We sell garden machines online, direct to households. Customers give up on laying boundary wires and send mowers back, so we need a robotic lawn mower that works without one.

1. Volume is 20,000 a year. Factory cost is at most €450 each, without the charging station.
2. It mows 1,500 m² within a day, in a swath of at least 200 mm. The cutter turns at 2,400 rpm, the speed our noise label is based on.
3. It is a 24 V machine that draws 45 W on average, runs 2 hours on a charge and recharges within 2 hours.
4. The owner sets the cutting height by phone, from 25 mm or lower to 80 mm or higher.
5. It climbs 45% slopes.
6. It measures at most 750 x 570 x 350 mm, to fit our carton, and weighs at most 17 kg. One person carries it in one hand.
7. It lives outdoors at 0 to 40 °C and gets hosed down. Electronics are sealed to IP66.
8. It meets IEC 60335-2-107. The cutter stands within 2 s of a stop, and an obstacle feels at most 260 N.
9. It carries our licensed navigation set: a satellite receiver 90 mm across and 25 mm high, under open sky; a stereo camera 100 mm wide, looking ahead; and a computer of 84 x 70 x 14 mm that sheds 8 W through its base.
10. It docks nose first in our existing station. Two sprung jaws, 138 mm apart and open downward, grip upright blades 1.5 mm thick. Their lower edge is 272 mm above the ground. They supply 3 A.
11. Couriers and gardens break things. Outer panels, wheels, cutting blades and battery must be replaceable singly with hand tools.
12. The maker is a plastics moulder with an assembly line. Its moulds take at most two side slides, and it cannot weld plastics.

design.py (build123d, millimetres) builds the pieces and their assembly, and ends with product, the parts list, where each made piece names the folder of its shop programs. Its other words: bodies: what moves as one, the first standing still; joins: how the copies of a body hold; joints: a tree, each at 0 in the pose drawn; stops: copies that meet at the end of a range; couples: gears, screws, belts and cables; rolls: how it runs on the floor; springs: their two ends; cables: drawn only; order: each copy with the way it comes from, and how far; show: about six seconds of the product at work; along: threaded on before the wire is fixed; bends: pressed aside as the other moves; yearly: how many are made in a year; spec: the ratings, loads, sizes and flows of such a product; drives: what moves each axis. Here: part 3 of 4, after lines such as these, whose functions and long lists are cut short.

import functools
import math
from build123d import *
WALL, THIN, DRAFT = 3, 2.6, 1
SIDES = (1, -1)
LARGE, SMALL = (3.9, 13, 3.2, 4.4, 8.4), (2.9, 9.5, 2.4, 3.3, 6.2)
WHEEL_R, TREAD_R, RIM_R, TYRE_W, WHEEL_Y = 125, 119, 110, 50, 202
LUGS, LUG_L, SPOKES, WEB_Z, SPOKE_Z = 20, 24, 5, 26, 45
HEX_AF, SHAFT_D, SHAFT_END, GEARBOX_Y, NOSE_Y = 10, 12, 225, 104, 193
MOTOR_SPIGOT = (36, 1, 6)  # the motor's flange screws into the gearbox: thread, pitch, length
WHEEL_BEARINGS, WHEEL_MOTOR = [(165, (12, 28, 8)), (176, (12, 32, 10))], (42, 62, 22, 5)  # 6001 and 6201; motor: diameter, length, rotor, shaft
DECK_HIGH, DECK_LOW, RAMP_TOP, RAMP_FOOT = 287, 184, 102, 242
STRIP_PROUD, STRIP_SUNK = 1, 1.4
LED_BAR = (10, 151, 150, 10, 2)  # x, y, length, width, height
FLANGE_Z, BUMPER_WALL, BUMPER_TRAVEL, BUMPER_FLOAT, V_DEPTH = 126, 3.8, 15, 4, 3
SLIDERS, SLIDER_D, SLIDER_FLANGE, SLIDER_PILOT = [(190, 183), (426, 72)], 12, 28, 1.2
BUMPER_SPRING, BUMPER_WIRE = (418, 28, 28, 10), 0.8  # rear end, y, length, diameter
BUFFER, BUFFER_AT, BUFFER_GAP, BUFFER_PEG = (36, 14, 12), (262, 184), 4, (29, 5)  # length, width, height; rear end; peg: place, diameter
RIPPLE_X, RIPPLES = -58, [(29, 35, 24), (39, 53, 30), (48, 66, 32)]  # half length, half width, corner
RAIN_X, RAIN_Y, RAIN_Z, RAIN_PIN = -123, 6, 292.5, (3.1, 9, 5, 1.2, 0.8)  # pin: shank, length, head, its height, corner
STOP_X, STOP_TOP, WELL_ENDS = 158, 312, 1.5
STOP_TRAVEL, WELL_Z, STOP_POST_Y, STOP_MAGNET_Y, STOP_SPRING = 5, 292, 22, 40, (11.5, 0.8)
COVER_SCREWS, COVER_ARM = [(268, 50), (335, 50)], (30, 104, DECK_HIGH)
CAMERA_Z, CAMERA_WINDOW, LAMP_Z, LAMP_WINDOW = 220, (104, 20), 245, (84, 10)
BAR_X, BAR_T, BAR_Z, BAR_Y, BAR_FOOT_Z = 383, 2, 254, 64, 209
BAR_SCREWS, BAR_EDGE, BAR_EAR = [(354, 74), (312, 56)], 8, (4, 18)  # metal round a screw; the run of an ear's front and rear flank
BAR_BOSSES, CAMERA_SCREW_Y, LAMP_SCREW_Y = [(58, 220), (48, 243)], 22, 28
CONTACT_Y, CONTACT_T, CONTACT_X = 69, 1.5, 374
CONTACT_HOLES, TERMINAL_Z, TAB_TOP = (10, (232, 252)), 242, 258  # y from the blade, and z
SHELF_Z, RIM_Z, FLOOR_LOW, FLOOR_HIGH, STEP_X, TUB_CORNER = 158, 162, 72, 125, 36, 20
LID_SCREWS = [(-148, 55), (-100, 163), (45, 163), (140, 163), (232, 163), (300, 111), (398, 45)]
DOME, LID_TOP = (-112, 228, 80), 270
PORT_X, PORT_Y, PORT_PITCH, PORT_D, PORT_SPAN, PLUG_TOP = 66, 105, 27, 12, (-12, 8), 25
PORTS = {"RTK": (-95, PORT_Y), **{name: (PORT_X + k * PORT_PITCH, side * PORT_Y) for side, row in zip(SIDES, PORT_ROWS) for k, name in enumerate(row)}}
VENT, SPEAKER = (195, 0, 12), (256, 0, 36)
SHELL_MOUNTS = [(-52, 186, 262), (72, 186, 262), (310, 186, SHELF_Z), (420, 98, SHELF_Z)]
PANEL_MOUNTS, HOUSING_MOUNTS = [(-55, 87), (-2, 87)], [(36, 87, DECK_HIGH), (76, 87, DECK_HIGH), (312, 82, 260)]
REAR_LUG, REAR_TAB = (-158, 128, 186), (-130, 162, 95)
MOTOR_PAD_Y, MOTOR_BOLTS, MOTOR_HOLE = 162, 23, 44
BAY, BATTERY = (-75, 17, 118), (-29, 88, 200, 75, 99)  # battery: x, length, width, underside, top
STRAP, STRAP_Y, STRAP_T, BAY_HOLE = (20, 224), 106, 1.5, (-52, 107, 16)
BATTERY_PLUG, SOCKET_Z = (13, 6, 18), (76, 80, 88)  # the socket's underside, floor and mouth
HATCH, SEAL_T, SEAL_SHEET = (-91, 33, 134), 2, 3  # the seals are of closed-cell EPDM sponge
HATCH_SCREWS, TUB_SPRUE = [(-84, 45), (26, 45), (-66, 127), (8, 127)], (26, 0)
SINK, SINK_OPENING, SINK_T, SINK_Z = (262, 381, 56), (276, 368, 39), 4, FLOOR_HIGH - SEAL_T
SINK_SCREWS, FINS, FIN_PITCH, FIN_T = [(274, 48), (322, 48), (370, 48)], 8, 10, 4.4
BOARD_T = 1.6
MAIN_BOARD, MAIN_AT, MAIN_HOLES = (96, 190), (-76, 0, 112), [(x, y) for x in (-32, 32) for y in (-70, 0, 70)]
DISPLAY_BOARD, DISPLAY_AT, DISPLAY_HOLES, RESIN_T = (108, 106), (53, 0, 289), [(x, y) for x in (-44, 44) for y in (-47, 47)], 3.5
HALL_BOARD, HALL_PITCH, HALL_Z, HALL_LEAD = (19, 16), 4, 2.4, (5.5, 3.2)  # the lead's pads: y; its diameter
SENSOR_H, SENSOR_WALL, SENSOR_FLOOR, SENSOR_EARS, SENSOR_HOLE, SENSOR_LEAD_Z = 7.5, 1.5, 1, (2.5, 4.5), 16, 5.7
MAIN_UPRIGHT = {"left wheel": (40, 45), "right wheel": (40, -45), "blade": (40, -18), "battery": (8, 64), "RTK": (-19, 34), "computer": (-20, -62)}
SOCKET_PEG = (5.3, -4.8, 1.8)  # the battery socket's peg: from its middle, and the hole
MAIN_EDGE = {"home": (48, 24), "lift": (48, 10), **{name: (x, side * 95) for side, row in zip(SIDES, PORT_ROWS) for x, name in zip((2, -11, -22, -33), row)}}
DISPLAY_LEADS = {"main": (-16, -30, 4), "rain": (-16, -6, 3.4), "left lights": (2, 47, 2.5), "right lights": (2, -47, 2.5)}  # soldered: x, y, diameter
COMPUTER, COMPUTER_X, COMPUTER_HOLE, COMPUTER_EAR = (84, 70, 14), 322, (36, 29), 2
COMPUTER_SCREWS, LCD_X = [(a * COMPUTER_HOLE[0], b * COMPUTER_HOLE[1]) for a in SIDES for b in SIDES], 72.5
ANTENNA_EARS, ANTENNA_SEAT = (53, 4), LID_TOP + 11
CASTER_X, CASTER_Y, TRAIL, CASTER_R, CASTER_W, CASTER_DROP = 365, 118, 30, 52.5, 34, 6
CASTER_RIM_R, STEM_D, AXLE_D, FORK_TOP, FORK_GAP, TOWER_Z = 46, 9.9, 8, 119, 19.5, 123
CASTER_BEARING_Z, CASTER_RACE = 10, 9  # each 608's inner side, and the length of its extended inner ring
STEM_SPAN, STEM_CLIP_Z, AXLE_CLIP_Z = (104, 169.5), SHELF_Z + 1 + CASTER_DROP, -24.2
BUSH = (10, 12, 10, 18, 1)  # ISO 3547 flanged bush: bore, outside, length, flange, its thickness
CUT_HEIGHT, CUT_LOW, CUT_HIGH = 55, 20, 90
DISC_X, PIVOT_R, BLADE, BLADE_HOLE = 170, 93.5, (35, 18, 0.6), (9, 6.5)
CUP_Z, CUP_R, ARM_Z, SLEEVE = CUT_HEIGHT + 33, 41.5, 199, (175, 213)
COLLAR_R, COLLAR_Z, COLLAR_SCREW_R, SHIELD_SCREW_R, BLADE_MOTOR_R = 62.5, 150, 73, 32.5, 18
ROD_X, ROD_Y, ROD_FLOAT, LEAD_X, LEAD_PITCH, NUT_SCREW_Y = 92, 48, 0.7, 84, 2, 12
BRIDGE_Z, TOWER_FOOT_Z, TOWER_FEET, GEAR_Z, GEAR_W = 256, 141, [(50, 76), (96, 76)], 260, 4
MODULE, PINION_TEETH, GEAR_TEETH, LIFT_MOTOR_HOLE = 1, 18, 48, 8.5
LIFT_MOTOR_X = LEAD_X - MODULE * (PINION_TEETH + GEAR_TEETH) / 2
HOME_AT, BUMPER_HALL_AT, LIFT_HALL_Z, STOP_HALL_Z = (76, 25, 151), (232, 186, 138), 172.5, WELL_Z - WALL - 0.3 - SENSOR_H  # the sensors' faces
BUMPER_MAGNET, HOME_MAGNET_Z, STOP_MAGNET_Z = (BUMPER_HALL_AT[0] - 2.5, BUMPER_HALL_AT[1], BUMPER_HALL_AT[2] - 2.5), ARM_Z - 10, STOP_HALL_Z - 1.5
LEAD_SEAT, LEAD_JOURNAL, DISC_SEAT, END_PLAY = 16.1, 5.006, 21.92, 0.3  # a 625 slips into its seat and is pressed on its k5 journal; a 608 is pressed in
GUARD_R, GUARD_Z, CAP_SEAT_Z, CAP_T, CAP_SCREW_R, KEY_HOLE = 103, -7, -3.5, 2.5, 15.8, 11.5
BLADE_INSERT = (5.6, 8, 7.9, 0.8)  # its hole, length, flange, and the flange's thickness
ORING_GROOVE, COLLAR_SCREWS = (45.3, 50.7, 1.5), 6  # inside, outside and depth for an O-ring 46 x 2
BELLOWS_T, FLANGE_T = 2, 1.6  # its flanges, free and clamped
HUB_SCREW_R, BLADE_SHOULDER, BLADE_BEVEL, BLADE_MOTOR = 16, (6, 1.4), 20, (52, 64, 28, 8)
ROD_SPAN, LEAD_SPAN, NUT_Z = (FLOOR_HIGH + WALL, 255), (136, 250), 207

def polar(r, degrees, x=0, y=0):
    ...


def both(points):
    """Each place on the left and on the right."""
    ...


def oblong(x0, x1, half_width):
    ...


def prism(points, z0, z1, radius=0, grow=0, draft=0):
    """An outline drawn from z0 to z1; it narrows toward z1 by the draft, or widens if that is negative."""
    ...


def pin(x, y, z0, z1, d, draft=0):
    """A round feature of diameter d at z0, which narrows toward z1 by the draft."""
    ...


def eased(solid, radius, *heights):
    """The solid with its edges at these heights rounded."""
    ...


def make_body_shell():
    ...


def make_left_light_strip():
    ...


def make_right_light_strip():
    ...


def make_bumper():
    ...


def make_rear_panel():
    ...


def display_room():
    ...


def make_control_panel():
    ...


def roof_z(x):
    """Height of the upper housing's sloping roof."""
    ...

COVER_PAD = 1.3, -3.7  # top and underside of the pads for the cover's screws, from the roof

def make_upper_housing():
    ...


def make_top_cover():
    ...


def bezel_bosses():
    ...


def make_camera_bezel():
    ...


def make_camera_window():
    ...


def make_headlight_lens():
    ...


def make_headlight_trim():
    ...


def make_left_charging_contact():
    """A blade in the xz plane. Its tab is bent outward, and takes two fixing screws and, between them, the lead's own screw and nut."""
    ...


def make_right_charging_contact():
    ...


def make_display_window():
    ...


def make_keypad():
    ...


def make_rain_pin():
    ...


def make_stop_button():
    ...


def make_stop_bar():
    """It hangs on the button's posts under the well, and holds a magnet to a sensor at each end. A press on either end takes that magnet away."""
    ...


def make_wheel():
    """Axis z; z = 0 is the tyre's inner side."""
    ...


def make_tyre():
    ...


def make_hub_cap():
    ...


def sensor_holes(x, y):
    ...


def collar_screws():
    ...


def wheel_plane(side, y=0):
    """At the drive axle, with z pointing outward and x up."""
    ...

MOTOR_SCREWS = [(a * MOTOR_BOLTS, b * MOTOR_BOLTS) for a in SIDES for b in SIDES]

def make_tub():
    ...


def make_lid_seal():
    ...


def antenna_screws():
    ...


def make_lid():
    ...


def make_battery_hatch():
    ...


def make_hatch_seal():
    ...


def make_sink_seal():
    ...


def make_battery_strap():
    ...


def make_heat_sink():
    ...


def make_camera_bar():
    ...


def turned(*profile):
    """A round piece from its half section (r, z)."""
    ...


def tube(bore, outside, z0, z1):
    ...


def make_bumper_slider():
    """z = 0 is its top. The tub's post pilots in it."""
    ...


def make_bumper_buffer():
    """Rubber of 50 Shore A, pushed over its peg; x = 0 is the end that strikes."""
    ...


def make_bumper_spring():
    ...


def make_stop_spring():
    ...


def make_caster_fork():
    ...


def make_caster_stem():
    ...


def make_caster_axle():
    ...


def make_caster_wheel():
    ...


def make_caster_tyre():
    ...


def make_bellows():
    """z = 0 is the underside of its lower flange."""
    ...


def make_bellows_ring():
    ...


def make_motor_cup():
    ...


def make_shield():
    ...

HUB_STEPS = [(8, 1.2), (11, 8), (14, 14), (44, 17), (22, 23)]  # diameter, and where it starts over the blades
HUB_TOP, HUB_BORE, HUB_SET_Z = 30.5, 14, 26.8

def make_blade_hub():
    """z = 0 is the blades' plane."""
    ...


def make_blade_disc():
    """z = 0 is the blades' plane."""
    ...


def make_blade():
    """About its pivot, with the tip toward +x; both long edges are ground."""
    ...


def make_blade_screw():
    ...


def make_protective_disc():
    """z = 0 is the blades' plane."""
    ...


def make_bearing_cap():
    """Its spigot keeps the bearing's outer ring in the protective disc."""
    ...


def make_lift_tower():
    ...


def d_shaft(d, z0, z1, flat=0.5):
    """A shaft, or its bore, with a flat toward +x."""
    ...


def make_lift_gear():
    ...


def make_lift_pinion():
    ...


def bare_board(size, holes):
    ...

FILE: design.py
def make_main_board():
    (x, y), (u, v, d) = MAIN_UPRIGHT["battery"], SOCKET_PEG
    with BuildPart() as board:
        add(bare_board(MAIN_BOARD, MAIN_HOLES))
        add(pin(x + u, y + v, 0, BOARD_T, d), mode=Mode.SUBTRACT)
    return board.part


def make_display_board():
    return bare_board(DISPLAY_BOARD, DISPLAY_HOLES)


def make_hall_board():
    return bare_board(HALL_BOARD, [])


def sensor_room(z0, z1, grow, draft):
    return prism(oblong(-HALL_BOARD[0] / 2, HALL_BOARD[0] / 2, HALL_BOARD[1] / 2), z0, z1, 2, grow, draft)


def make_sensor_case():
    """z = 0 is the face that looks at the magnet. The lead leaves toward +y."""
    (low, high), lead = SENSOR_EARS, HALL_LEAD[1]
    with BuildPart() as case:
        add([sensor_room(low, end, SENSOR_WALL + 0.2, DRAFT) for end in (0, SENSOR_H)])
        with BuildSketch(Plane.XY.offset(low)):
            SlotCenterToCenter(2 * SENSOR_HOLE, 7)
            with Locations(sensor_holes(0, 0)):
                Circle(SMALL[3] / 2, mode=Mode.SUBTRACT)
        extrude(amount=high - low)
        add([sensor_room(HALL_Z, SENSOR_H, 0.1, -DRAFT), sensor_room(HALL_Z, SENSOR_FLOOR, -0.7, DRAFT)], mode=Mode.SUBTRACT)
        add(prism([(x, y + HALL_BOARD[1] / 2) for x, y in oblong(-lead / 2, lead / 2, 3)], HALL_Z + BOARD_T, SENSOR_H, draft=-4), mode=Mode.SUBTRACT)
    return case.part


def make_sensor_resin():
    with BuildPart() as resin:
        add(sensor_room(HALL_Z + BOARD_T, SENSOR_H, 0.11, -DRAFT))
        add(Plane.XZ * pin(0, SENSOR_LEAD_Z, -HALL_LEAD[0] + 2, -HALL_BOARD[1], HALL_LEAD[1]), mode=Mode.SUBTRACT)
    return resin.part


def make_display_resin():
    x, _, z = DISPLAY_AT
    with BuildPart() as resin:
        add(prism(display_room(), z, z - RESIN_T, 2, 0.21, -0.6))
        add([pin(x + u, v, z, z - RESIN_T, d) for u, v, d in DISPLAY_LEADS.values()] + [pin(x + u, v, z, z - 2.5, 5.6) for u, v in DISPLAY_HOLES], mode=Mode.SUBTRACT)
    return resin.part


# Bought parts, to their catalogue sizes
@functools.cache
def tapping_screw(size):
    d, length = size[:2]
    head, high = 0.95 * d, 0.83 * d
    with BuildPart() as screw:
        add(turned((0, -length), (0.1 * d, -length), (d / 2, 0.8 * d - length), (d / 2, 0), (head, 0), (head, 0.58 * high), (0.66 * head, high), (0, high)))
        with BuildSketch(Plane.XY.offset(high)):
            Rectangle(d, 0.2 * d)
            Rectangle(0.2 * d, d)
        extrude(amount=-high / 2, mode=Mode.SUBTRACT)
    return screw.part


@functools.cache
def socket_screw(d, length, head, high, crown, key):
    with BuildPart() as screw:
        add(turned((0, -length), (0.39 * d, -length), (d / 2, 0.12 * d - length), (d / 2, 0), *([(head / 2, 0), (head / 2, high * crown ** 3), (head / 2 * crown, high)] if high else []), (0, high)))
        with BuildSketch(Plane.XY.offset(high)):
            RegularPolygon(key / 2, 6, major_radius=False)
        extrude(amount=-0.35 * d, mode=Mode.SUBTRACT)
    return screw.part


def bearing_rings(bore, outside, width, balls=0):
    """Inner and outer ring of a deep-groove ball bearing, sealed on both sides (2RS)."""
    split = (bore + 0.32 * (outside - bore)) / 2
    race = lambda r: [(r, 0), *([(r, width / 2 - balls), (r - balls, width / 2), (r, width / 2 + balls)] if balls else []), (r, width)]
    return turned((bore / 2, 0), *race(split), (bore / 2, width)), turned((outside / 2, 0), *race(split + 0.05), (outside / 2, width))


def lip_seal(shaft, outside, width):
    """Its rubber jacket is 0.2 over its seat."""
    r, R = shaft / 2, outside / 2 + 0.1
    return turned((r + 0.8, width), (R, width), (R, 0), (R - 1.2, 0), (R - 1.2, width - 1.2), (r + 1.6, width - 1.2), (r + 1.2, 0.8), (r + 0.02, 1.4))


def e_clip(groove, outside, t):
    with BuildPart() as clip:
        add(tube(groove, outside, 0, t))
        add(prism([(0, -0.42 * groove), (0.3 * groove, -0.42 * groove), (outside, -0.7 * groove), (outside, 0.7 * groove), (0.3 * groove, 0.42 * groove), (0, 0.42 * groove)], 0, t), mode=Mode.SUBTRACT)
    return clip.part


def make_bush():
    """z = 0 is the underside of the flange. It is sold 0.06 over its seat."""
    bore, outside, length, flange, t = BUSH
    outside += 0.06
    return turned((bore / 2 + 0.02, t - 0.5), (bore / 2 + 0.5, t), (flange / 2, t), (flange / 2, 0), (outside / 2, 0), (outside / 2, t - length + 0.4), (outside / 2 - 0.3, t - length), (bore / 2 + 0.32, t - length), (bore / 2 + 0.02, t - length + 0.3))


def make_guide_rod():
    r, (low, high) = BUSH[0] / 2, ROD_SPAN
    return turned((0, low), (r - 1, low), (r, low + 1.5), (r, high - 1.5), (r - 1, high), (0, high))


def make_blade_insert():
    """z = 0 is the flange's face, on which the blade screw's shoulder seats."""
    hole, length, flange, t = BLADE_INSERT
    return turned((2, 0), (flange / 2, 0), (flange / 2, t), (hole / 2 + 0.03, t), (hole / 2 + 0.03, length - 0.5), (hole / 2 - 0.3, length), (2, length))


def make_wheel_gearbox():
    """Along z, as far from the robot's middle. Its back is open until the motor goes on, so that an anvil backs the shaft while the bearings are pressed."""
    (inner_z, inner), (outer_z, outer), flange, (spigot, _, deep) = *WHEEL_BEARINGS, MOTOR_PAD_Y + 4, MOTOR_SPIGOT
    small, large = ((size[1] - 0.02) / 2 for size in (inner, outer))  # N7 seats
    with BuildPart() as box:
        add(turned((spigot / 2, GEARBOX_Y), (21, GEARBOX_Y), (21, MOTOR_PAD_Y - 8), (MOTOR_HOLE / 2 - 0.4, MOTOR_PAD_Y - 8), (MOTOR_HOLE / 2, MOTOR_PAD_Y - 7), (MOTOR_HOLE / 2, flange), (20, flange), (19, NOSE_Y), (large, NOSE_Y), (large, outer_z), (small, outer_z),
                   (small, inner_z), (11.5, inner_z), (11.5, inner_z - 3), (17, inner_z - 3), (17, GEARBOX_Y + deep + 1), (spigot / 2, GEARBOX_Y + deep + 1)))
        with BuildSketch(Plane.XY.offset(MOTOR_PAD_Y)):
            RectangleRounded(2 * MOTOR_BOLTS + 10, 2 * MOTOR_BOLTS + 10, 5)
            Circle(20, mode=Mode.SUBTRACT)
            with Locations(MOTOR_SCREWS):
                Circle(LARGE[3] / 2, mode=Mode.SUBTRACT)
        extrude(amount=4)
        add(tube(*ORING_GROOVE[:2], MOTOR_PAD_Y, MOTOR_PAD_Y + ORING_GROOVE[2]), mode=Mode.SUBTRACT)
    return box.part


def make_wheel_shaft():
    """The gearbox's three planet carriers and its output shaft."""
    r, seat, hub, back = (SHAFT_D + 0.01) / 2, WHEEL_BEARINGS[0][0], WHEEL_Y - 6, GEARBOX_Y + MOTOR_SPIGOT[2] + 1
    carriers = [p for k in range(3) for z in [back + 16 * k] for p in ((16, z), (16, z + 13), (7, z + 13), (7, z + 16))]
    with BuildPart() as shaft:
        add(turned((3.5, back), *carriers, (7, seat), (r, seat), (r, hub), (0, hub), (0, GEARBOX_Y + 14), (3.5, GEARBOX_Y + 14)))
        with BuildSketch(Plane.XY.offset(hub)):
            RegularPolygon(HEX_AF / 2, 6, major_radius=False)
        extrude(amount=SHAFT_END - hub)
        add(pin(0, 0, SHAFT_END, SHAFT_END - 16, 6), mode=Mode.SUBTRACT)
    return shaft.part


def motor_case(d, length, rotor, shaft):
    """Case, windings and bearings of a brushless motor; its face is z = 0, the body below."""
    s, r = shaft / 2 + 0.03, rotor / 2 + 0.5
    return turned((s, 0), (d / 2, 0), (d / 2, 2 - length), (d / 2 - 2, -length), (0, -length), (0, 3 - length), (s, 3 - length), (s, 10 - length), (r, 10 - length), (r, -9), (s, -9))


def motor_rotor(length, rotor, shaft, reach):
    s, r = shaft / 2, rotor / 2
    return turned((0, reach), (s, reach), (s, -9.1), (r, -9.1), (r, 10.1 - length), (s, 10.1 - length), (s, 4 - length), (0, 4 - length))


def make_wheel_motor_stator():
    spigot, _, length = MOTOR_SPIGOT
    with BuildPart() as case:
        add([motor_case(*WHEEL_MOTOR), tube(9, spigot, 0, length)])
    return case.part


def make_blade_motor_stator():
    with BuildPart() as case:
        add([motor_case(*BLADE_MOTOR), tube(8.06, 22, 0, WALL)])
        add([pin(0, 0, WALL, -1, 16)] + [pin(*polar(BLADE_MOTOR_R, 90 * k), 0, -7, 4) for k in range(4)], mode=Mode.SUBTRACT)
    return case.part


def make_blade_motor_rotor():
    reach = CUP_Z + WALL - (CUT_HEIGHT + HUB_TOP - HUB_BORE + 0.5)
    with BuildPart() as rotor:
        add(motor_rotor(*BLADE_MOTOR[1:], reach))
        add(prism(oblong(3.5, 5, 4), reach - HUB_BORE + 1, reach - 5.5), mode=Mode.SUBTRACT)
    return rotor.part


def make_lift_motor():
    with BuildPart() as case:
        add(turned((2.03, 2.5), (3.5, 2.5), (3.5, 0), (12.5, 0), (12.5, -23), (12.2, -23), (12.2, -54), (11, -54), (11, -62), (0, -62), (0, -12), (4, -12), (4, -5), (2.03, -5)))
        add([pin(0, side * LIFT_MOTOR_HOLE, 0, -5, 3) for side in SIDES], mode=Mode.SUBTRACT)
    return case.part

def make_lift_motor_shaft():
    flat = GEAR_Z - 1.5 - (BRIDGE_Z - WALL)
    with BuildPart() as shaft:
        add([pin(0, 0, -11.9, -5.1, 7.6), pin(0, 0, -6, flat, 4), d_shaft(4, flat, flat + GEAR_W + 3)])
    return shaft.part


def make_lead_screw():
    low, high = LEAD_SPAN
    with BuildPart() as screw:
        add([pin(0, 0, low, high, 8), pin(0, 0, low - 5, GEAR_Z - 1.5, LEAD_JOURNAL), d_shaft(LEAD_JOURNAL, high, GEAR_Z + GEAR_W + 2)])
        chamfer(screw.edges().group_by(Axis.Z)[0] + screw.edges().group_by(Axis.Z)[-1], 0.4)
        add(tube(4, 6, GEAR_Z + GEAR_W, GEAR_Z + GEAR_W + 0.74), mode=Mode.SUBTRACT)
    return screw.part


def make_lead_nut():
    with BuildPart() as nut:
        with BuildSketch():
            SlotOverall(2 * NUT_SCREW_Y + 9, 14, rotation=90)
            with Locations([(0, side * NUT_SCREW_Y) for side in SIDES]):
                Circle(SMALL[3] / 2, mode=Mode.SUBTRACT)
        extrude(amount=WALL)
        add(pin(0, 0, 0, -13, 12))
        add(pin(0, 0, WALL, -13, 8.1), mode=Mode.SUBTRACT)
    return nut.part


def block(length, width, height, corner=2, holes=()):
    """A unit in a plain case that stands on z = 0, with tapped M3 holes from below."""
    with BuildPart() as unit:
        with BuildSketch():
            RectangleRounded(length, width, corner)
        extrude(amount=height)
        if holes:
            add([pin(x, y, 0, 6, 3) for x, y in holes], mode=Mode.SUBTRACT)
    return unit.part


def make_stereo_camera():
    with BuildPart() as camera:
        add(block(18, 100, 9, 3, [(0, side * CAMERA_SCREW_Y) for side in SIDES]))
        add([turned((0, 9), (7, 9), (7, 13.5), (5, 13.5), (5, 12.5), (0, 13)).translate((0, side * 38, 0)) for side in SIDES])
    return camera.part


def make_rtk_antenna():
    """z = 0 is the underside of its ears."""
    with BuildPart() as antenna:
        add(turned((0, -10), (45, -10), (45, 5), (41, 11), (30, 14.4), (0, 14.4)))
        with BuildSketch():
            radius, ears = ANTENNA_EARS
            with PolarLocations(radius - 5, ears, 180 / ears):
                SlotOverall(20, 10)
            with PolarLocations(radius, ears, 180 / ears):
                Circle(LARGE[3] / 2, mode=Mode.SUBTRACT)
        extrude(amount=WALL)
    return antenna.part


def make_lcd():
    with BuildPart() as lcd:
        add(block(56, 84, 9, 1))
        add(prism(oblong(-25, 25, 43), 0, 4), mode=Mode.SUBTRACT)
    return lcd.part


def make_computer():
    with BuildPart() as computer:
        add(block(*COMPUTER, 3))
        with Locations([(x + math.copysign(2, x), y + math.copysign(2, y), COMPUTER_EAR) for x, y in COMPUTER_SCREWS]):
            add(block(14, 14, COMPUTER[2], 4), mode=Mode.SUBTRACT)
        add([pin(x, y, 0, COMPUTER_EAR, 3.4) for x, y in COMPUTER_SCREWS], mode=Mode.SUBTRACT)
    return computer.part


def make_lid_socket():
    """z = 0 is the lid's top. A flat on the shank keeps it from turning."""
    low, high = PORT_SPAN
    with BuildPart() as socket:
        add([turned((0, 0), (6, 0), (6, 1.15), (8, 1.15), (8, 0), (9.3, 0), (9.3, 2.5), (6.5, 2.5), (6.5, high), (5, high), (5, 1.5), (0, 1.5)), d_shaft(PORT_D, low, 0)])
    return socket.part


def make_lead_plug():
    high = PORT_SPAN[1]
    return turned((0, 2), (4.5, 2), (5, 2.5), (5, high), (6.8, high), (6.8, PLUG_TOP - 5), (4, PLUG_TOP), (0, PLUG_TOP))


def make_nut(d, flats, high, collar=0):
    with BuildPart() as nut:
        with BuildSketch():
            RegularPolygon(flats / 2, 6, major_radius=False)
        extrude(amount=high)
        if collar:
            add(pin(0, 0, high, high + collar, 0.95 * flats, 14))
        add(pin(0, 0, 0, high + collar, d), mode=Mode.SUBTRACT)
    return nut.part


def make_ring_terminal():
    """It lies on z = 0, with its barrel toward +y."""
    with BuildPart() as terminal:
        add([pin(0, 0, 0, 0.8, 6.5), prism([(-1.6, 0), (1.6, 0), (1.6, 7), (-1.6, 7)], 0, 0.8), Plane.XZ * pin(0, 1.9, -5.5, -11, 3.6)])
        add(pin(0, 0, 0, 0.8, 3.2), mode=Mode.SUBTRACT)
    return terminal.part


def make_battery():
    """z = 0 is its underside. The socket stands out at its left end."""
    x, length, width, low, top = BATTERY
    (under, floor, mouth), at = (z - low for z in SOCKET_Z), (BAY_HOLE[0] - x, BAY_HOLE[1])
    with BuildPart() as pack:
        add([eased(block(length, width, top - low, 4).solid(), 2, top - low), Pos(at[0], at[1] - 1.5, under) * block(18, 14, mouth - under, 1)])
        add(Pos(*at, floor) * block(BATTERY_PLUG[0] - 0.04, BATTERY_PLUG[1] - 0.04, BATTERY_PLUG[2], 2), mode=Mode.SUBTRACT)
    return pack.part


def facing(way, *at):
    """A place whose z points that way: a screw there is driven from that side."""
    return Plane(at, x_dir=(0, 0, 1) if way[2] == 0 else (1, 0, 0), z_dir=way).location


UP, DOWN, FORE, AFT, LEFT, RIGHT = [0, 0, 1], [0, 0, -1], [1, 0, 0], [-1, 0, 0], [0, 1, 0], [0, -1, 0]
SPINDLE, STEMS = Pos(DISC_X, 0, CUT_HEIGHT), [(CASTER_X, side * CASTER_Y) for side in SIDES]
AXLES = [facing(LEFT, x - TRAIL, y, CASTER_R) for x, y in STEMS]
PIVOTS = [SPINDLE * Rot(0, 0, 120 * k) * Pos(PIVOT_R, 0, 0) for k in range(3)]
BLADE_MOTOR_AT, LIFT_MOTOR_AT = facing(DOWN, DISC_X, 0, CUP_Z + WALL), Pos(LIFT_MOTOR_X, 0, BRIDGE_Z - WALL)
# Home, bumper, caster and stop sensors; each turns its face to its magnet
SENSORS = [facing(DOWN, *HOME_AT) * Rot(0, 0, 180), *(Pos(x, y, z) * Rot(0, 0, 180 * (y > 0)) for x, y, z in both([BUMPER_HALL_AT, (CASTER_X, CASTER_Y, LIFT_HALL_Z)])), *(Pos(STOP_X, side * STOP_MAGNET_Y, STOP_HALL_Z) * Rot(0, 0, 180 * (side < 0)) for side in SIDES)]
SOCKETS = [Pos(*at, RIM_Z + WALL) for at in PORTS.values()]
TERMINALS = [facing(AFT, CONTACT_X - CONTACT_T * 2, side * (CONTACT_Y + CONTACT_HOLES[0]), TERMINAL_Z) * Rot(0, 0, 180 * (side < 0)) for side in SIDES]
ANTENNA_STRIPS = both([(170, 60, LID_TOP - WALL)])

if __name__ == "__main__":
    large, small = tapping_screw(LARGE), tapping_screw(SMALL)
    m3, m4, m6, grub = socket_screw(3, 6, 5.7, 1.65, 0.5, 2), socket_screw(4, 8, 7.6, 2.2, 0.5, 2.5), socket_screw(6, 16, 10, 6, 0.9, 5), socket_screw(4, 6, 0, 0, 0, 2)
    magnet, bush, o_ring = pin(0, 0, 0, 3, 6), make_bush(), Solid.make_torus(24, 1)
    (inner_z, inner), (outer_z, outer) = [(z, bearing_rings(*size)) for z, size in WHEEL_BEARINGS]
    lead_rings, guard_rings = bearing_rings(5, 16, 5, 0.6), bearing_rings(8, 22, 7)
    caster_bearings = [place * Rot(0, turn, 0) * Pos(0, 0, CASTER_BEARING_Z) for place in AXLES for turn in (0, 180)]
    drives = [wheel_plane(side).location for side in SIDES]
    wheels = [place * Pos(0, 0, WHEEL_Y) for place in drives]

    def copies(shape, places):
        return [place * shape for place in places]

    assembly = Compound(children=[
        Location() * make_tub(),  # Tub-1
        Location() * make_lid_seal(),  # Lid seal-1
        Location() * make_lid(),  # Lid-1
        *copies(large, [Pos(x, y, RIM_Z + WALL) for x, y in both(LID_SCREWS)]),  # Lid screw
        *copies(make_lid_socket(), SOCKETS),  # Lid socket
        *copies(Solid.make_torus(6.75, 0.75), [place * Pos(0, 0, 0.575) for place in SOCKETS]),  # Socket O-ring
        *copies(make_nut(PORT_D, 15, 3), [place * Pos(0, 0, -WALL - 3) for place in SOCKETS]),  # Socket nut
        *copies(make_lead_plug(), SOCKETS),  # Lead plug
        Pos(*VENT[:2], LID_TOP) * turned((0, -6), (5.5, -6), (6.5, -WALL), (6, -WALL), (6, 0), (8.5, 0), (8.5, 4), (7, 5), (0, 5)),  # Membrane vent-1
        Pos(*SPEAKER[:2], RIM_Z + WALL) * turned((0, 0), (18, 0), (18, 9), (16, 9), (7, 5.5), (0, 7)),  # Speaker-1
        *copies(block(60, 15, 0.8, 1), [facing(DOWN, *at) for at in ANTENNA_STRIPS]),  # Radio antenna
        Pos(RIPPLE_X, 0, ANTENNA_SEAT) * make_rtk_antenna(),  # RTK antenna-1
        *copies(large, [Pos(x, y, ANTENNA_SEAT + WALL) for x, y in antenna_screws()]),  # Antenna screw
        Pos(BATTERY[0], 0, BATTERY[3]) * make_battery(),  # Battery-1
        Pos(*BAY_HOLE[:2], SOCKET_Z[1]) * block(*BATTERY_PLUG),  # Battery plug-1
        Pos(BATTERY[0], 0, BATTERY[3] - STRAP_T) * make_battery_strap(),  # Battery strap-1
        *copies(large, [facing(DOWN, BATTERY[0], side * STRAP_Y, BATTERY[3] - STRAP_T) for side in SIDES]),  # Strap screw
        Location() * make_hatch_seal(),  # Hatch seal-1
        Location() * make_battery_hatch(),  # Battery hatch-1
        *copies(large, [facing(DOWN, x, y, FLOOR_LOW - SEAL_T - WALL) for x, y in both(HATCH_SCREWS)]),  # Hatch screw
        Pos(*MAIN_AT) * make_main_board(),  # Main board-1
        *copies(small, [Pos(*MAIN_AT) * Pos(x, y, BOARD_T) for x, y in MAIN_HOLES]),  # Main board screw
        Location() * make_sink_seal(),  # Sink seal-1
        Location() * make_heat_sink(),  # Heat sink-1
        *copies(large, [facing(DOWN, x, y, SINK_Z - SINK_T + 1) for x, y in both(SINK_SCREWS)]),  # Sink screw
        Pos(COMPUTER_X, 0, SINK_Z) * make_computer(),  # Vision computer-1
        *copies(m3, [Pos(COMPUTER_X + x, y, SINK_Z + COMPUTER_EAR) for x, y in COMPUTER_SCREWS]),  # Computer screw
        *copies(make_sensor_case(), SENSORS),  # Sensor case
        *copies(make_hall_board(), [place * Pos(0, 0, HALL_Z + BOARD_T) * Rot(0, 180, 0) for place in SENSORS]),  # Hall board
        *copies(make_sensor_resin(), SENSORS),  # Sensor resin
        *copies(small, [place * (Pos(x, y, SENSOR_EARS[1]) if k in (3, 4) else facing(DOWN, x, y, SENSOR_EARS[0])) for k, place in enumerate(SENSORS) for x, y in sensor_holes(0, 0)]),  # Sensor screw
        *copies(make_wheel_gearbox(), drives),  # Wheel gearbox
        *copies(make_wheel_shaft(), drives),  # Wheel shaft
        *copies(make_wheel_motor_stator(), [place * Pos(0, 0, GEARBOX_Y) for place in drives]),  # Wheel motor stator
        *copies(motor_rotor(*WHEEL_MOTOR[1:], 13), [place * Pos(0, 0, GEARBOX_Y) for place in drives]),  # Wheel motor rotor
        *copies(inner[0], [place * Pos(0, 0, inner_z) for place in drives]),  # Inboard bearing inner ring
        *copies(inner[1], [place * Pos(0, 0, inner_z) for place in drives]),  # Inboard bearing outer ring
        *copies(outer[0], [place * Pos(0, 0, outer_z) for place in drives]),  # Outboard bearing inner ring
        *copies(outer[1], [place * Pos(0, 0, outer_z) for place in drives]),  # Outboard bearing outer ring
        *copies(lip_seal(SHAFT_D, 32, 7), [place * Pos(0, 0, NOSE_Y - 7) for place in drives]),  # Wheel shaft seal
        *copies(o_ring, [place * Pos(0, 0, MOTOR_PAD_Y + ORING_GROOVE[2] / 2) for place in drives]),  # Flange O-ring
        *copies(large, [place * Pos(x, y, MOTOR_PAD_Y + 4) for place in drives for x, y in MOTOR_SCREWS]),  # Gearmotor screw
        *copies(make_wheel(), wheels),  # Wheel
        *copies(make_tyre(), wheels),  # Tyre
        *copies(tube(6.4, 12, 0, 1.6), [place * Pos(0, 0, WEB_Z) for place in wheels]),  # Wheel washer
        *copies(m6, [place * Pos(0, 0, WEB_Z + 1.6) for place in wheels]),  # Wheel screw
        *copies(make_hub_cap(), wheels),  # Hub cap
        *copies(bush, [place for x, y in STEMS for place in (Pos(x, y, SHELF_Z), facing(DOWN, x, y, TOWER_Z))]),  # Caster bush
        *copies(make_caster_fork(), [Pos(*at) for at in STEMS]),  # Caster fork
        *copies(make_caster_stem(), [Pos(*at) for at in STEMS]),  # Caster stem
        *copies(e_clip(8, 16, 1), [Pos(x, y, STEM_CLIP_Z) * Rot(0, 0, math.copysign(90, -y)) for x, y in STEMS]),  # Stem clip
        *copies(magnet, [Pos(x, y, STEM_SPAN[1] - 3) for x, y in STEMS]),  # Stem magnet
        *copies(make_caster_wheel(), AXLES),  # Caster wheel
        *copies(make_caster_tyre(), AXLES),  # Caster tyre
        *copies(tube(AXLE_D, 12.1, 0, CASTER_RACE), caster_bearings),  # Caster bearing inner ring
        *copies(guard_rings[1], caster_bearings),  # Caster bearing outer ring
        *copies(make_caster_axle(), AXLES),  # Caster axle
        *copies(e_clip(7, 14, 0.9), [place * Pos(0, 0, AXLE_CLIP_Z) for place in AXLES]),  # Axle clip
        Pos(DISC_X, 0, CUP_Z - BELLOWS_T) * make_bellows(),  # Bellows-1
        Pos(DISC_X, 0) * make_bellows_ring(),  # Bellows ring-1
        *copies(large, [Pos(x, y, COLLAR_Z + FLANGE_T + WALL) for x, y in collar_screws()]),  # Ring screw
        Pos(DISC_X, 0) * make_motor_cup(),  # Motor cup-1
        *copies(bush, [place for x, y in both([(ROD_X, ROD_Y)]) for place in (Pos(x, y, SLEEVE[1]), facing(DOWN, x, y, SLEEVE[0]))]),  # Guide bush
        *copies(make_guide_rod(), [Pos(*at) for at in both([(ROD_X, ROD_Y)])]),  # Guide rod
        Pos(*HOME_AT[:2], HOME_MAGNET_Z) * magnet,  # Home magnet-1
        Pos(LEAD_X, 0) * make_lead_screw(),  # Lead screw-1
        Pos(LEAD_X, 0, NUT_Z) * make_lead_nut(),  # Lead nut-1
        *copies(small, [Pos(LEAD_X, side * NUT_SCREW_Y, NUT_Z + WALL) for side in SIDES]),  # Nut screw
        *copies(lead_rings[0], [Pos(LEAD_X, 0, z) for z in (LEAD_SPAN[0] - 5, LEAD_SPAN[1])]),  # Lead bearing inner ring
        *copies(lead_rings[1], [Pos(LEAD_X, 0, z) for z in (LEAD_SPAN[0] - 5, LEAD_SPAN[1])]),  # Lead bearing outer ring
        Location() * make_lift_tower(),  # Lift tower-1
        *copies(large, [Pos(x, y, TOWER_FOOT_Z + WALL) for x, y in both(TOWER_FEET)]),  # Tower screw
        LIFT_MOTOR_AT * make_lift_motor(),  # Lift motor-1
        LIFT_MOTOR_AT * make_lift_motor_shaft(),  # Lift motor shaft-1
        *copies(m3, [Pos(LIFT_MOTOR_X, side * LIFT_MOTOR_HOLE, BRIDGE_Z) for side in SIDES]),  # Lift motor screw
        Pos(LIFT_MOTOR_X, 0, GEAR_Z) * make_lift_pinion(),  # Lift pinion-1
        Pos(LEAD_X, 0, GEAR_Z) * make_lift_gear(),  # Lift gear-1
        Pos(LEAD_X, 0, GEAR_Z + GEAR_W) * e_clip(4, 9, 0.7),  # Gear clip-1
        Pos(DISC_X, 0, CUP_Z + WALL - ORING_GROOVE[2] / 2) * o_ring,  # Motor O-ring-1
        BLADE_MOTOR_AT * make_blade_motor_stator(),  # Blade motor stator-1
        BLADE_MOTOR_AT * make_blade_motor_rotor(),  # Blade motor rotor-1
        BLADE_MOTOR_AT * Pos(0, 0, -1) * lip_seal(8, 16, 4),  # Spindle seal-1
        *copies(m4, [facing(DOWN, *polar(BLADE_MOTOR_R, 90 * k, DISC_X), CUP_Z) for k in range(4)]),  # Blade motor screw
        Pos(DISC_X, 0) * make_shield(),  # Shield-1
        *copies(large, [facing(DOWN, *polar(SHIELD_SCREW_R, 45 + 90 * k, DISC_X), CUP_Z - WALL) for k in range(4)]),  # Shield screw
        SPINDLE * make_blade_hub(),  # Blade hub-1
        SPINDLE * facing(FORE, 9.5, 0, HUB_SET_Z) * grub,  # Hub set screw-1
        SPINDLE * make_blade_disc(),  # Blade disc-1
        *copies(m4, [SPINDLE * facing(DOWN, *polar(HUB_SCREW_R, 60 + 120 * k), HUB_STEPS[3][1] - WALL) for k in range(3)]),  # Disc screw
        *copies(make_blade_insert(), [place * Pos(0, 0, BLADE_SHOULDER[1]) for place in PIVOTS]),  # Blade insert
        *copies(make_blade(), PIVOTS),  # Blade
        *copies(make_blade_screw(), PIVOTS),  # Blade screw
        SPINDLE * make_protective_disc(),  # Protective disc-1
        SPINDLE * Pos(0, 0, 1) * guard_rings[0],  # Disc bearing inner ring-1
        SPINDLE * Pos(0, 0, 1) * guard_rings[1],  # Disc bearing outer ring-1
        SPINDLE * Pos(0, 0, 0.2) * tube(4.3, 9, 0, 0.8),  # Bearing washer-1
        SPINDLE * facing(DOWN, 0, 0, 0.2) * m4,  # Bearing screw-1
        SPINDLE * make_bearing_cap(),  # Bearing cap-1
        *copies(small, [SPINDLE * facing(DOWN, *polar(CAP_SCREW_R, 120 * k), CAP_SEAT_Z - CAP_T) for k in range(3)]),  # Cap screw
        Location() * make_bumper(),  # Bumper-1
        *copies(make_bumper_slider(), [Pos(x, y, FLANGE_Z + 0.2) for x, y in both(SLIDERS)]),  # Bumper slider
        *copies(large, [facing(DOWN, x, y, FLANGE_Z - 0.3 - WALL) for x, y in both(SLIDERS)]),  # Slider screw
        *copies(make_bumper_spring(), [facing(FORE, x, y, FLANGE_Z + BUMPER_SPRING[3] / 2) for x, y in both([BUMPER_SPRING[:2]])]),  # Bumper spring
        *copies(make_bumper_buffer(), [Pos(x, y, FLANGE_Z) for x, y in both([BUFFER_AT])]),  # Bumper buffer
        *copies(magnet, [Pos(x, y, z - 3) for x, y, z in both([BUMPER_MAGNET])]),  # Bumper magnet
        Location() * make_rear_panel(),  # Rear panel-1
        *copies(large, [facing(FORE, x + WALL, y, z) for x, y, z in both([REAR_LUG])] + [facing(DOWN, x, y, z - WALL) for x, y, z in both([REAR_TAB])]),  # Rear panel screw
        Location() * make_body_shell(),  # Body shell-1
        *copies(large, [facing(DOWN, x, y, z - WALL) for x, y, z in both(SHELL_MOUNTS)]),  # Shell screw
        Location() * make_left_light_strip(),  # Left light strip-1
        Location() * make_right_light_strip(),  # Right light strip-1
        *copies(block(*LED_BAR[2:], 1), [Pos(x, y, DECK_HIGH - STRIP_SUNK - LED_BAR[4]) for x, y in both([LED_BAR[:2]])]),  # LED bar
        Location() * make_control_panel(),  # Control panel-1
        *copies(large, [facing(DOWN, x, y, DECK_HIGH - WALL) for x, y in both(PANEL_MOUNTS)]),  # Panel screw
        Location() * make_display_window(),  # Display window-1
        Location() * make_keypad(),  # Keypad-1
        Pos(*DISPLAY_AT) * make_display_board(),  # Display board-1
        Pos(LCD_X, 0, DISPLAY_AT[2] + BOARD_T) * make_lcd(),  # LCD-1
        *copies(small, [Pos(*DISPLAY_AT) * facing(DOWN, x, y, 0) for x, y in DISPLAY_HOLES]),  # Display board screw
        Location() * make_display_resin(),  # Display resin-1
        *copies(make_rain_pin(), [Pos(RAIN_X, side * RAIN_Y, RAIN_Z) for side in SIDES]),  # Rain pin
        Location() * make_upper_housing(),  # Upper housing-1
        *copies(large, [facing(DOWN, x, y, z - WALL) for x, y, z in both(HOUSING_MOUNTS)]),  # Housing screw
        Location() * make_top_cover(),  # Top cover-1
        *copies(large, [facing(DOWN, x, y, roof_z(x) + COVER_PAD[1]) for x, y in both(COVER_SCREWS)] + [facing(DOWN, x, y, z - WALL) for x, y, z in both([COVER_ARM])]),  # Cover screw
        Location() * make_stop_button(),  # Stop button-1
        *copies(make_stop_spring(), [Pos(STOP_X, side * STOP_POST_Y, WELL_Z) for side in SIDES]),  # Stop spring
        Location() * make_stop_bar(),  # Stop bar-1
        *copies(large, [facing(DOWN, STOP_X, side * STOP_POST_Y, WELL_Z - 2 * WALL) for side in SIDES]),  # Stop screw
        *copies(pin(0, 0, 0, 2, 4), [Pos(STOP_X, side * STOP_MAGNET_Y, STOP_MAGNET_Z - 2) for side in SIDES]),  # Stop magnet
        Location() * make_camera_bezel(),  # Camera bezel-1
        Location() * make_camera_window(),  # Camera window-1
        Location() * make_headlight_lens(),  # Headlight lens-1
        Location() * make_headlight_trim(),  # Headlight trim-1
        Location() * make_camera_bar(),  # Camera bar-1
        facing(FORE, BAR_X + BAR_T, 0, CAMERA_Z) * make_stereo_camera(),  # Stereo camera-1
        facing(FORE, BAR_X + BAR_T, 0, LAMP_Z - 2) * block(12, 76, 10, 2, [(0, side * LAMP_SCREW_Y) for side in SIDES]),  # LED headlight-1
        *copies(m3, [facing(AFT, BAR_X, side * y, z) for y, z in ((CAMERA_SCREW_Y, CAMERA_Z), (LAMP_SCREW_Y, LAMP_Z - 2)) for side in SIDES]),  # Camera screw
        *copies(small, [facing(AFT, x - BAR_T, y, z) for y, z, x in bezel_bosses()[:4]]),  # Bezel screw
        *copies(large, [facing(DOWN, x, y, BAR_Z - BAR_T) for x, y in both(BAR_SCREWS)]),  # Camera bar screw
        Pos(0, CONTACT_Y) * make_left_charging_contact(),  # Left charging contact-1
        Pos(0, -CONTACT_Y) * make_right_charging_contact(),  # Right charging contact-1
        *copies(make_ring_terminal(), TERMINALS),  # Ring terminal
        *copies(socket_screw(3, 8, 5.7, 1.65, 0.5, 2), [place * Pos(0, 0, 0.8) for place in TERMINALS]),  # Terminal screw
        *copies(make_nut(3, 5.5, 2.4, 1.6), [place * facing(DOWN, 0, 0, -CONTACT_T) for place in TERMINALS]),  # Terminal nut
        *copies(small, [facing(AFT, x - CONTACT_T, y, z) for y, z, x in bezel_bosses()[4:]]),  # Contact screw
    ])


def named(piece, *numbers):
    """Copies by number, or the first so many if one number is given."""
    return [f"{piece}-{k}" for k in (range(1, numbers[0] + 1) if len(numbers) == 1 else numbers)]


def each(k, *pieces):
    return [f"{piece}-{k}" for piece in pieces]


def made(material, finish, **words):
    return {"material": material, "finish": finish, **words}


def thread(d, pitch, start, end, male=False):
    return {"male": male, "d": d, "pitch": pitch, "from": list(start), "to": list(end)}


def unit(name, grams, finish, material, threads=()):
    """A bought unit; threads: (d, pitch, from, to) for each of its tapped holes, with True added for a male thread."""
    return {"bought": name, "grams": grams, "finish": finish, "material": material, **({"threads": [thread(*each) for each in threads]} if threads else {})}


def put(copies, way=None, travel=0, **words):
    return {"put": [copies] if isinstance(copies, str) else copies, **({"from": way, "travel": travel} if way else {}), **words}


def group(name, way, travel, *steps):
    return [{"group": name, "steps": [s for step in steps for s in (step if isinstance(step, list) else [step])]}, put("@" + name, way, travel)]


def hinge(name, on, at, axis, **words):
    return {"name": name, "type": "hinge", "on": on, "moves": name, "at": list(at), "axis": axis, **words}


def slide(name, on, at, axis, span, **words):
    return {"name": name, "type": "slide", "on": on, "moves": name, "at": list(at), "axis": axis, "range": span, **words}


def cable(d, finish, *corners):
    """A lead in straight runs between corners on the chassis, or on the body named before a corner. Each bend has a radius of BEND diameters."""
    on, at = zip(*((p[0], Vector(p[1])) if isinstance(p[0], str) else ("chassis", Vector(p)) for p in corners))
    runs = [(q - p).normalized() for p, q in zip(at, at[1:])]
    points = [(on[0], at[0], runs[0])]
    for body, p, u, v in zip(on[1:], at[1:], runs, runs[1:]):
        half, r = math.radians(u.get_angle(v)) / 2, BEND * d
        points += [(body, p - u * r * math.tan(half), u), (body, p + (v - u).normalized() * (r / math.cos(half) - r), (u + v).normalized()), (body, p + v * r * math.tan(half), v)]
    return {"d": d, "finish": finish, "through": [[body, [round(v, 2) for v in p], [round(v, 3) for v in way]] for body, p, way in points + [(on[-1], at[-1], runs[-1])]]}


def port(name, z):
    """A lead's end at a socket of the lid, and the corner at height z before it: in the plug above, or on the pigtail below."""
    top = RIM_Z + WALL
    return [(*PORTS[name], z), (*PORTS[name], top + (PLUG_TOP if z > top else PORT_SPAN[0]))]


def plug(name, run, high=2.5):
    """The last corner and the end of a lead that runs straight into a socket of the main board."""
    (x, y), z = {**MAIN_UPRIGHT, **MAIN_EDGE}[name], MAIN_AT[2] + BOARD_T + high
    dx, dy, dz = UP if name in MAIN_UPRIGHT else FORE if 2 * x == MAIN_BOARD[0] else LEFT if y > 0 else RIGHT
    return [(MAIN_AT[0] + x + dx * k, y + dy * k, z + dz * k) for k in (run, 0)]


def from_sensor(k, run):
    """A sensor's lead from its pads to its first corner."""
    return [tuple((SENSORS[k] * Pos(0, HALL_LEAD[0] + y, SENSOR_LEAD_Z)).position) for y in (0, run)]


def from_display(name, z, shift=0):
    x, y, _ = DISPLAY_LEADS[name]
    return [(DISPLAY_AT[0] + x, y + shift, high) for high in (DISPLAY_AT[2], z)]


def to_computer(x, y, z):
    return [(x, y, z), (x, y, SINK_Z + COMPUTER[2])]


def on_side(side, *points):
    return [(x, side * y, z) for x, y, z in points]


BLACK, GRAPHITE, GREEN = "#202022 plastic", "#2e2e30 plastic", "#62b015 plastic"
MADE = {
    "Tub": made("PP-GF30", BLACK), "Lid": made("PC-ABS", GRAPHITE), "Lid seal": made("silicone", "light grey rubber"),
    "Battery hatch": made("PP-GF30", BLACK), "Hatch seal": made("foam", "black foam"), "Battery strap": made("stainless steel 304", "stainless steel"),
    "Heat sink": made("aluminium A380", "#202022 paint"), "Sink seal": made("foam", "black foam"), "Sensor case": made("ASA", BLACK), "Camera bar": made("aluminium 5052-H32", "aluminium"),
    "Main board": made("FR4", "green"), "Display board": made("FR4", "green"), "Hall board": made("FR4", "green"),
    "Wheel": made("PP-GF30", BLACK), "Tyre": made("TPE", "black rubber"), "Hub cap": made("ASA", GREEN),
    "Caster fork": made("PA6-GF30", BLACK), "Caster stem": made("stainless steel 304", "stainless steel"), "Caster axle": made("stainless steel 304", "stainless steel"),
    "Caster wheel": made("PP", BLACK), "Caster tyre": made("TPE", "black rubber"),
    "Bellows": made("rubber EPDM", "black rubber"), "Bellows ring": made("PP-GF30", BLACK), "Motor cup": made("PA6-GF30", BLACK), "Lift tower": made("PP-GF30", BLACK),
    "Lift pinion": made("acetal (POM)", "white plastic"), "Lift gear": made("acetal (POM)", "white plastic"), "Shield": made("PP-GF30", BLACK),
    "Blade hub": made("aluminium 6061-T6", "aluminium"), "Blade disc": made("PA6-GF30", BLACK), "Blade": made("stainless steel 420", "stainless steel"),
    "Blade screw": made("bolt steel 23MnB4", "zinc steel", threads=[thread(4, 0.7, (0, 0, BLADE_SHOULDER[1] + 7), (0, 0, BLADE_SHOULDER[1]), True)]),
    "Protective disc": made("PP-GF30", GRAPHITE), "Bearing cap": made("PP-GF30", BLACK),
    "Bumper": made("ASA", GRAPHITE), "Bumper slider": made("acetal (POM)", BLACK), "Bumper spring": made("stainless steel 304", "stainless steel"), "Bumper buffer": made("rubber EPDM", "black rubber"),
    "Rear panel": made("PP-GF30", GRAPHITE), "Body shell": made("ASA", "#b7bcc3 paint"),
    "Left light strip": made("PC", "white plastic"), "Right light strip": made("PC", "white plastic"),
    "Control panel": made("ASA", "#3a3a3c plastic"), "Display window": made("PC", "#1c1c1e plastic"), "Keypad": made("TPE", "#2a2a2c rubber"), "Rain pin": made("stainless steel 304", "stainless steel"),
    "Upper housing": made("ASA", BLACK), "Top cover": made("ASA", "#454547 plastic"), "Stop button": made("ASA", "#ee3b30 plastic"), "Stop spring": made("stainless steel 304", "stainless steel"), "Stop bar": made("ASA", BLACK),
    "Camera bezel": made("ASA", "#38383a plastic"), "Camera window": made("PC", "clear"), "Headlight lens": made("PC", "clear"), "Headlight trim": made("ASA", GREEN),
    "Left charging contact": made("brass C260", "nickel"), "Right charging contact": made("brass C260", "nickel")}
STANDARD = {
    "TAPPING 3.9x13": ["Lid screw", "Antenna screw", "Strap screw", "Hatch screw", "Sink screw", "Gearmotor screw", "Ring screw", "Tower screw", "Shield screw", "Slider screw", "Rear panel screw", "Shell screw", "Panel screw", "Housing screw", "Cover screw", "Stop screw", "Camera bar screw"],
    "TAPPING 2.9x9.5": ["Main board screw", "Sensor screw", "Nut screw", "Cap screw", "Display board screw", "Bezel screw", "Contact screw"],
    "ISO7380 M3x6 with thread lock": ["Computer screw", "Lift motor screw", "Camera screw"], "ISO7380 M4x8 with thread lock": ["Blade motor screw", "Disc screw", "Bearing screw"], "ISO4762 M6x16 with thread lock": ["Wheel screw"], "ISO4026 M4x6 with thread lock": ["Hub set screw"],
    "ISO7380 M3x8": ["Terminal screw"], "ISO10511 M3": ["Terminal nut"], "ISO7089 M6": ["Wheel washer"], "ISO7089 M4": ["Bearing washer"], "DIN6799 8": ["Stem clip"], "DIN6799 7": ["Axle clip"], "DIN6799 4": ["Gear clip"],
    "MAGNET 6x3": ["Stem magnet", "Home magnet", "Bumper magnet"], "MAGNET 4x2": ["Stop magnet"], "ORING 46x2": ["Flange O-ring", "Motor O-ring"], "ORING 12x1.5": ["Socket O-ring"],
    # All are sealed on both sides (2RS); the names give only the size
    **{f"BEARING {size}": [f"{name} bearing inner ring", f"{name} bearing outer ring"] for name, size in (("Lead", 625), ("Disc", 608))}}
GEARMOTOR = "brushless motor 24 V 40 W with Hall encoder and planetary gearbox 42 mm 150:1"
BLADE_DRIVE, LIFT_DRIVE, LEAD_SET = "brushless motor 24 V 60 W with Hall encoder", "DC motor 25 mm 24 V 4 W, geared 20:1, with encoder and suppression capacitors", "lead screw Tr8x2 with acetal nut"
CASTER_BEARING, RESIN = "ball bearing 608-2RS, stainless, with extended inner ring", "polyurethane potting resin"
UNITS = {
    "Wheel gearbox": unit(GEARMOTOR, 330, "zinc steel", "steel", [(*MOTOR_SPIGOT[:2], (0, 0, GEARBOX_Y), (0, 0, GEARBOX_Y + MOTOR_SPIGOT[2] + 1))]), "Wheel shaft": unit(GEARMOTOR, 170, "steel", "steel", [(6, 1, (0, 0, SHAFT_END), (0, 0, SHAFT_END - 16))]),
    "Wheel motor stator": unit(GEARMOTOR, 270, "aluminium", "steel", [(*MOTOR_SPIGOT[:2], (0, 0, MOTOR_SPIGOT[2]), (0, 0, 0), True)]), "Wheel motor rotor": unit(GEARMOTOR, 100, "steel", "steel"),
    "Blade motor stator": unit(BLADE_DRIVE, 400, "aluminium", "aluminium", [(4, 0.7, (*polar(BLADE_MOTOR_R, 90 * k), 0), (*polar(BLADE_MOTOR_R, 90 * k), -7)) for k in range(4)]), "Blade motor rotor": unit(BLADE_DRIVE, 180, "steel", "steel"),
    "Lift motor": unit(LIFT_DRIVE, 95, "zinc steel", "steel", [(3, 0.5, (0, y, 0), (0, y, -5)) for y in (LIFT_MOTOR_HOLE, -LIFT_MOTOR_HOLE)]), "Lift motor shaft": unit(LIFT_DRIVE, 5, "steel", "steel"),
    "Lead screw": unit(LEAD_SET, 40, "stainless steel", "stainless steel 304"), "Lead nut": unit(LEAD_SET, 3, "white plastic", "acetal (POM)"),
    "Guide rod": unit("ground shaft 10 h8 x 127, stainless", 78, "stainless steel", "stainless steel 420"),
    "Caster bush": unit("flanged plain bearing 10 x 12 x 10", 1, "#c9b458 plastic", "acetal (POM)"), "Guide bush": unit("flanged plain bearing 10 x 12 x 10", 1, "#c9b458 plastic", "acetal (POM)"),
    "Wheel shaft seal": unit("radial shaft seal 12 x 32 x 7", 7, "black rubber", "rubber NBR"), "Spindle seal": unit("radial shaft seal 8 x 16 x 4", 2, "black rubber", "rubber NBR"),
    # The wheel's bearings are pressed at both rings, and so have the greater clearance
    **{f"{name} bearing {ring} ring": unit(f"ball bearing {size}-2RS C3", grams, "steel", "bearing steel 100Cr6") for name, size, rings in (("Inboard", 6001, (6, 16)), ("Outboard", 6201, (10, 27))) for ring, grams in zip(("inner", "outer"), rings)},
    "Caster bearing inner ring": unit(CASTER_BEARING, 4, "stainless steel", "stainless steel 420"), "Caster bearing outer ring": unit(CASTER_BEARING, 8, "stainless steel", "stainless steel 420"),
    "Blade insert": unit("flanged heat-set insert M4 x 8 for a 5.6 hole", 1, "brass", "brass C360", [(4, 0.7, (0, 0, 0), (0, 0, BLADE_INSERT[1]))]),
    "Lid socket": unit("keyed panel socket IP67, 8 poles of 2 A, with pigtail", 9, "black plastic", "PA6", [(PORT_D, 1, (0, 0, PORT_SPAN[0]), (0, 0, 0), True), (10, 0.75, (0, 0, PORT_SPAN[1]), (0, 0, 1.5))]),
    "Socket nut": unit("panel nut M12 x 1", 2, "nickel", "brass C360", [(PORT_D, 1, (0, 0, 0), (0, 0, 3))]),
    "Lead plug": unit("keyed screw-in plug IP67, 8 poles of 2 A, moulded on its lead", 4, "black plastic", "PA6", [(10, 0.75, (0, 0, 2), (0, 0, PORT_SPAN[1]), True)]),

    "Ring terminal": unit("crimp ring terminal M3, tinned", 0.5, "tin", "copper"), "Sensor resin": unit(RESIN, 1.3, "black plastic", "TPU"), "Display resin": unit(RESIN, 48, "black plastic", "TPU"),
    "Battery plug": unit("keyed battery plug, 3 poles, 15 A", 3, "yellow plastic", "PA6"), "Membrane vent": unit("snap-in membrane vent 12 mm", 2, "light grey plastic", "PA6"),
    "Battery": unit("lithium-ion battery pack 24 V 5 Ah with protection board, fuse and thermistor", 900, "#1f5fc4 plastic", "ABS"),
    "Vision computer": unit("8-core vision computer module 24 V 8 W with IMU, 4G, Wi-Fi and Bluetooth, cooled through its base", 170, "aluminium", "aluminium"),
    "Stereo camera": unit("sealed stereo camera module 5 V 1.5 W", 55, "black plastic", "aluminium", [(3, 0.5, (0, y, 0), (0, y, 6)) for y in (CAMERA_SCREW_Y, -CAMERA_SCREW_Y)]),
    "LED headlight": unit("sealed headlight module with white LEDs, 24 V 2 W", 18, "white plastic", "aluminium", [(3, 0.5, (0, y, 0), (0, y, 6)) for y in (LAMP_SCREW_Y, -LAMP_SCREW_Y)]),
    "RTK antenna": unit("GNSS antenna with RTK receiver, 90 x 24.4, 5 V 1 W", 150, "white plastic", "ASA"), "Radio antenna": unit("adhesive flex antenna 60 x 15", 2, "black plastic", "PET"),
    "Speaker": unit("waterproof speaker 36 mm 8 ohm 2 W", 22, "black plastic", "ABS"), "LED bar": unit("sealed RGB LED bar 5 V 1 W with sealed socket", 6, "white plastic", "PC"), "LCD": unit("segment LCD module 84 x 56, I2C, 3.3 V", 40, "black plastic", "PC")}

HANDS = [(1, "left", 1, LEFT), (2, "right", -1, RIGHT)]
bodies, joints, joins, stops, couples, drives = {"chassis": ["Tub-1"]}, [], [], [], [], []
drive_steps, caster_steps, wheel_steps, contact_steps = [], [], [], []
for k, hand, side, out in HANDS:
    rings = [each(k, f"{name} bearing inner ring", f"{name} bearing outer ring") for name in ("Inboard", "Outboard")]
    races = [each(n, "Caster bearing inner ring", "Caster bearing outer ring") for n in (2 * k - 1, 2 * k)]
    stem, (x, y), bushes = f"Caster stem-{k}", STEMS[k - 1], named("Caster bush", 2 * k - 1, 2 * k)
    bodies[f"{hand} wheel"] = each(k, "Wheel", "Tyre", "Hub cap", "Wheel washer", "Wheel screw", "Wheel shaft") + [ring for ring, _ in rings]
    bodies[f"{hand} rotor"] = each(k, "Wheel motor rotor")
    bodies[f"{hand} caster"] = each(k, "Caster fork", "Caster stem", "Stem clip", "Stem magnet", "Caster axle", "Axle clip") + [ring for ring, _ in races]
    bodies[f"{hand} caster wheel"] = each(k, "Caster wheel", "Caster tyre") + [ring for _, ring in races]
    joints += [hinge(f"{hand} wheel", "chassis", (0, side * WHEEL_BEARINGS[1][0], WHEEL_R), LEFT), hinge(f"{hand} rotor", "chassis", (0, side * (GEARBOX_Y - 30), WHEEL_R), LEFT),
               slide(f"{hand} caster", "chassis", (x, y, TOWER_Z + 17), UP, [-CASTER_DROP, 0], type="turn-slide", lifted=True), hinge(f"{hand} caster wheel", f"{hand} caster", (x - TRAIL, y, CASTER_R), LEFT)]
    stops += [{"joint": f"{hand} caster.slide", "at": 0, "between": [stem, bushes[1]]}, {"joint": f"{hand} caster.slide", "at": -CASTER_DROP, "between": [f"Stem clip-{k}", bushes[0]]}]
    couples += [{"follows": f"{hand} rotor", "drive": f"{hand} wheel", "ratio": 150, "between": each(k, "Wheel motor rotor", "Wheel shaft"), "unit": True}]
    drives += [{"joint": f"{hand} wheel", "by": each(k, "Wheel motor stator", "Wheel motor rotor"), "rated": 6, "peak": 15, "speed": 101, "brake": False}]
    joins += [[ring, f"{seat}-{k}", "press"] for pair in rings for ring, seat in zip(pair, ("Wheel shaft", "Wheel gearbox"))] + [[ring, f"Caster wheel-{k}", "press"] for _, ring in races]
    joins += [[*each(k, a, b), how] for a, b, how in (("Wheel shaft seal", "Wheel gearbox", "press"), ("Tyre", "Wheel", "overmould"), ("Hub cap", "Wheel", "snap"), ("Caster fork", "Caster stem", "overmould"), ("Caster tyre", "Caster wheel", "overmould"),
                                                      ("Stem magnet", "Caster stem", "glue"), ("Stem clip", "Caster stem", "snap"), ("Axle clip", "Caster axle", "snap"))]
    joins += [[bush, "Tub-1", "press"] for bush in bushes] + [[f"Bumper magnet-{k}", "Bumper-1", "glue"], [f"Bumper buffer-{k}", "Bumper-1", "press"], [f"Stop magnet-{k}", "Stop bar-1", "glue"], [f"Rain pin-{k}", "Control panel-1", "press"], [f"Radio antenna-{k}", "Lid-1", "glue"],
                                                              [f"{hand.title()} light strip-1", "Body shell-1", "glue"], [f"LED bar-{k}", f"{hand.title()} light strip-1", "glue"]]
    inward = [-v for v in out]
    # Bearings and seal are pressed while the gearbox stands on an anvil without its motor, which is then screwed in with thread lock
    drive_steps += group(f"{hand} drive", out, 170, put(each(k, "Wheel gearbox", "Wheel shaft")), put(rings[0], out, 70), put(rings[1], out, 60), put(f"Wheel shaft seal-{k}", out, 50),
                         put(f"Flange O-ring-{k}", inward, 70), put(each(k, "Wheel motor stator", "Wheel motor rotor"), inward, 25))
    drive_steps += [put(named("Gearmotor screw", *range(4 * k - 3, 4 * k + 1)), out, 20)]
    caster_steps += group(f"{hand} caster", DOWN, 130, put(stem), put(f"Caster fork-{k}", DOWN, 25), put(f"Stem magnet-{k}", UP, 10),
                          group(f"{hand} caster wheel", DOWN, 80, put(f"Caster wheel-{k}"), put(f"Caster tyre-{k}", in_place="poured"), put(races[0], LEFT, 15), put(races[1], RIGHT, 15)), put(f"Caster axle-{k}", LEFT, 60), put(f"Axle clip-{k}", DOWN, 15))
    caster_steps += [put(f"Stem clip-{k}", out, 25)]
    wheel_steps += [*group(f"{hand} wheel", out, 80, put(f"Wheel-{k}"), put(f"Tyre-{k}", in_place="poured")), put(f"Wheel washer-{k}", out, 40), put(f"Wheel screw-{k}", out, 50), put(f"Hub cap-{k}", out, 40)]
    contact_steps += group(f"{hand} contact", AFT, 50, put(f"{hand.title()} charging contact-1"), put(f"Ring terminal-{k}", AFT, 10), put(f"Terminal screw-{k}", AFT, 15), put(f"Terminal nut-{k}", FORE, 10))

lead_rings = [each(k, "Lead bearing inner ring", "Lead bearing outer ring") for k in (1, 2)]
bodies.update({
    "cutting height": each(1, "Motor cup", "Home magnet", "Lead nut", "Motor O-ring", "Blade motor stator", "Spindle seal", "Bellows", "Shield") + named("Guide bush", 4) + named("Nut screw", 2) + named("Blade motor screw", 4) + named("Shield screw", 4),
    "blade disc": each(1, "Blade motor rotor", "Blade hub", "Hub set screw", "Blade disc", "Disc bearing inner ring", "Bearing washer", "Bearing screw") + named("Disc screw", 3) + named("Blade insert", 3) + named("Blade screw", 3),
    **{f"blade {k}": [f"Blade-{k}"] for k in (1, 2, 3)},
    "protective disc": each(1, "Protective disc", "Disc bearing outer ring", "Bearing cap") + named("Cap screw", 3),
    "lead screw": each(1, "Lead screw", "Lift gear", "Gear clip") + named("Lead bearing inner ring", 2), "lift pinion": each(1, "Lift motor shaft", "Lift pinion"),
    "bumper": ["Bumper-1"] + named("Bumper magnet", 2) + named("Bumper buffer", 2), "stop button": each(1, "Stop button", "Stop bar") + named("Stop magnet", 2) + named("Stop screw", 2)})
LIFT_RANGE = [CUT_LOW - CUT_HEIGHT, CUT_HIGH - CUT_HEIGHT]
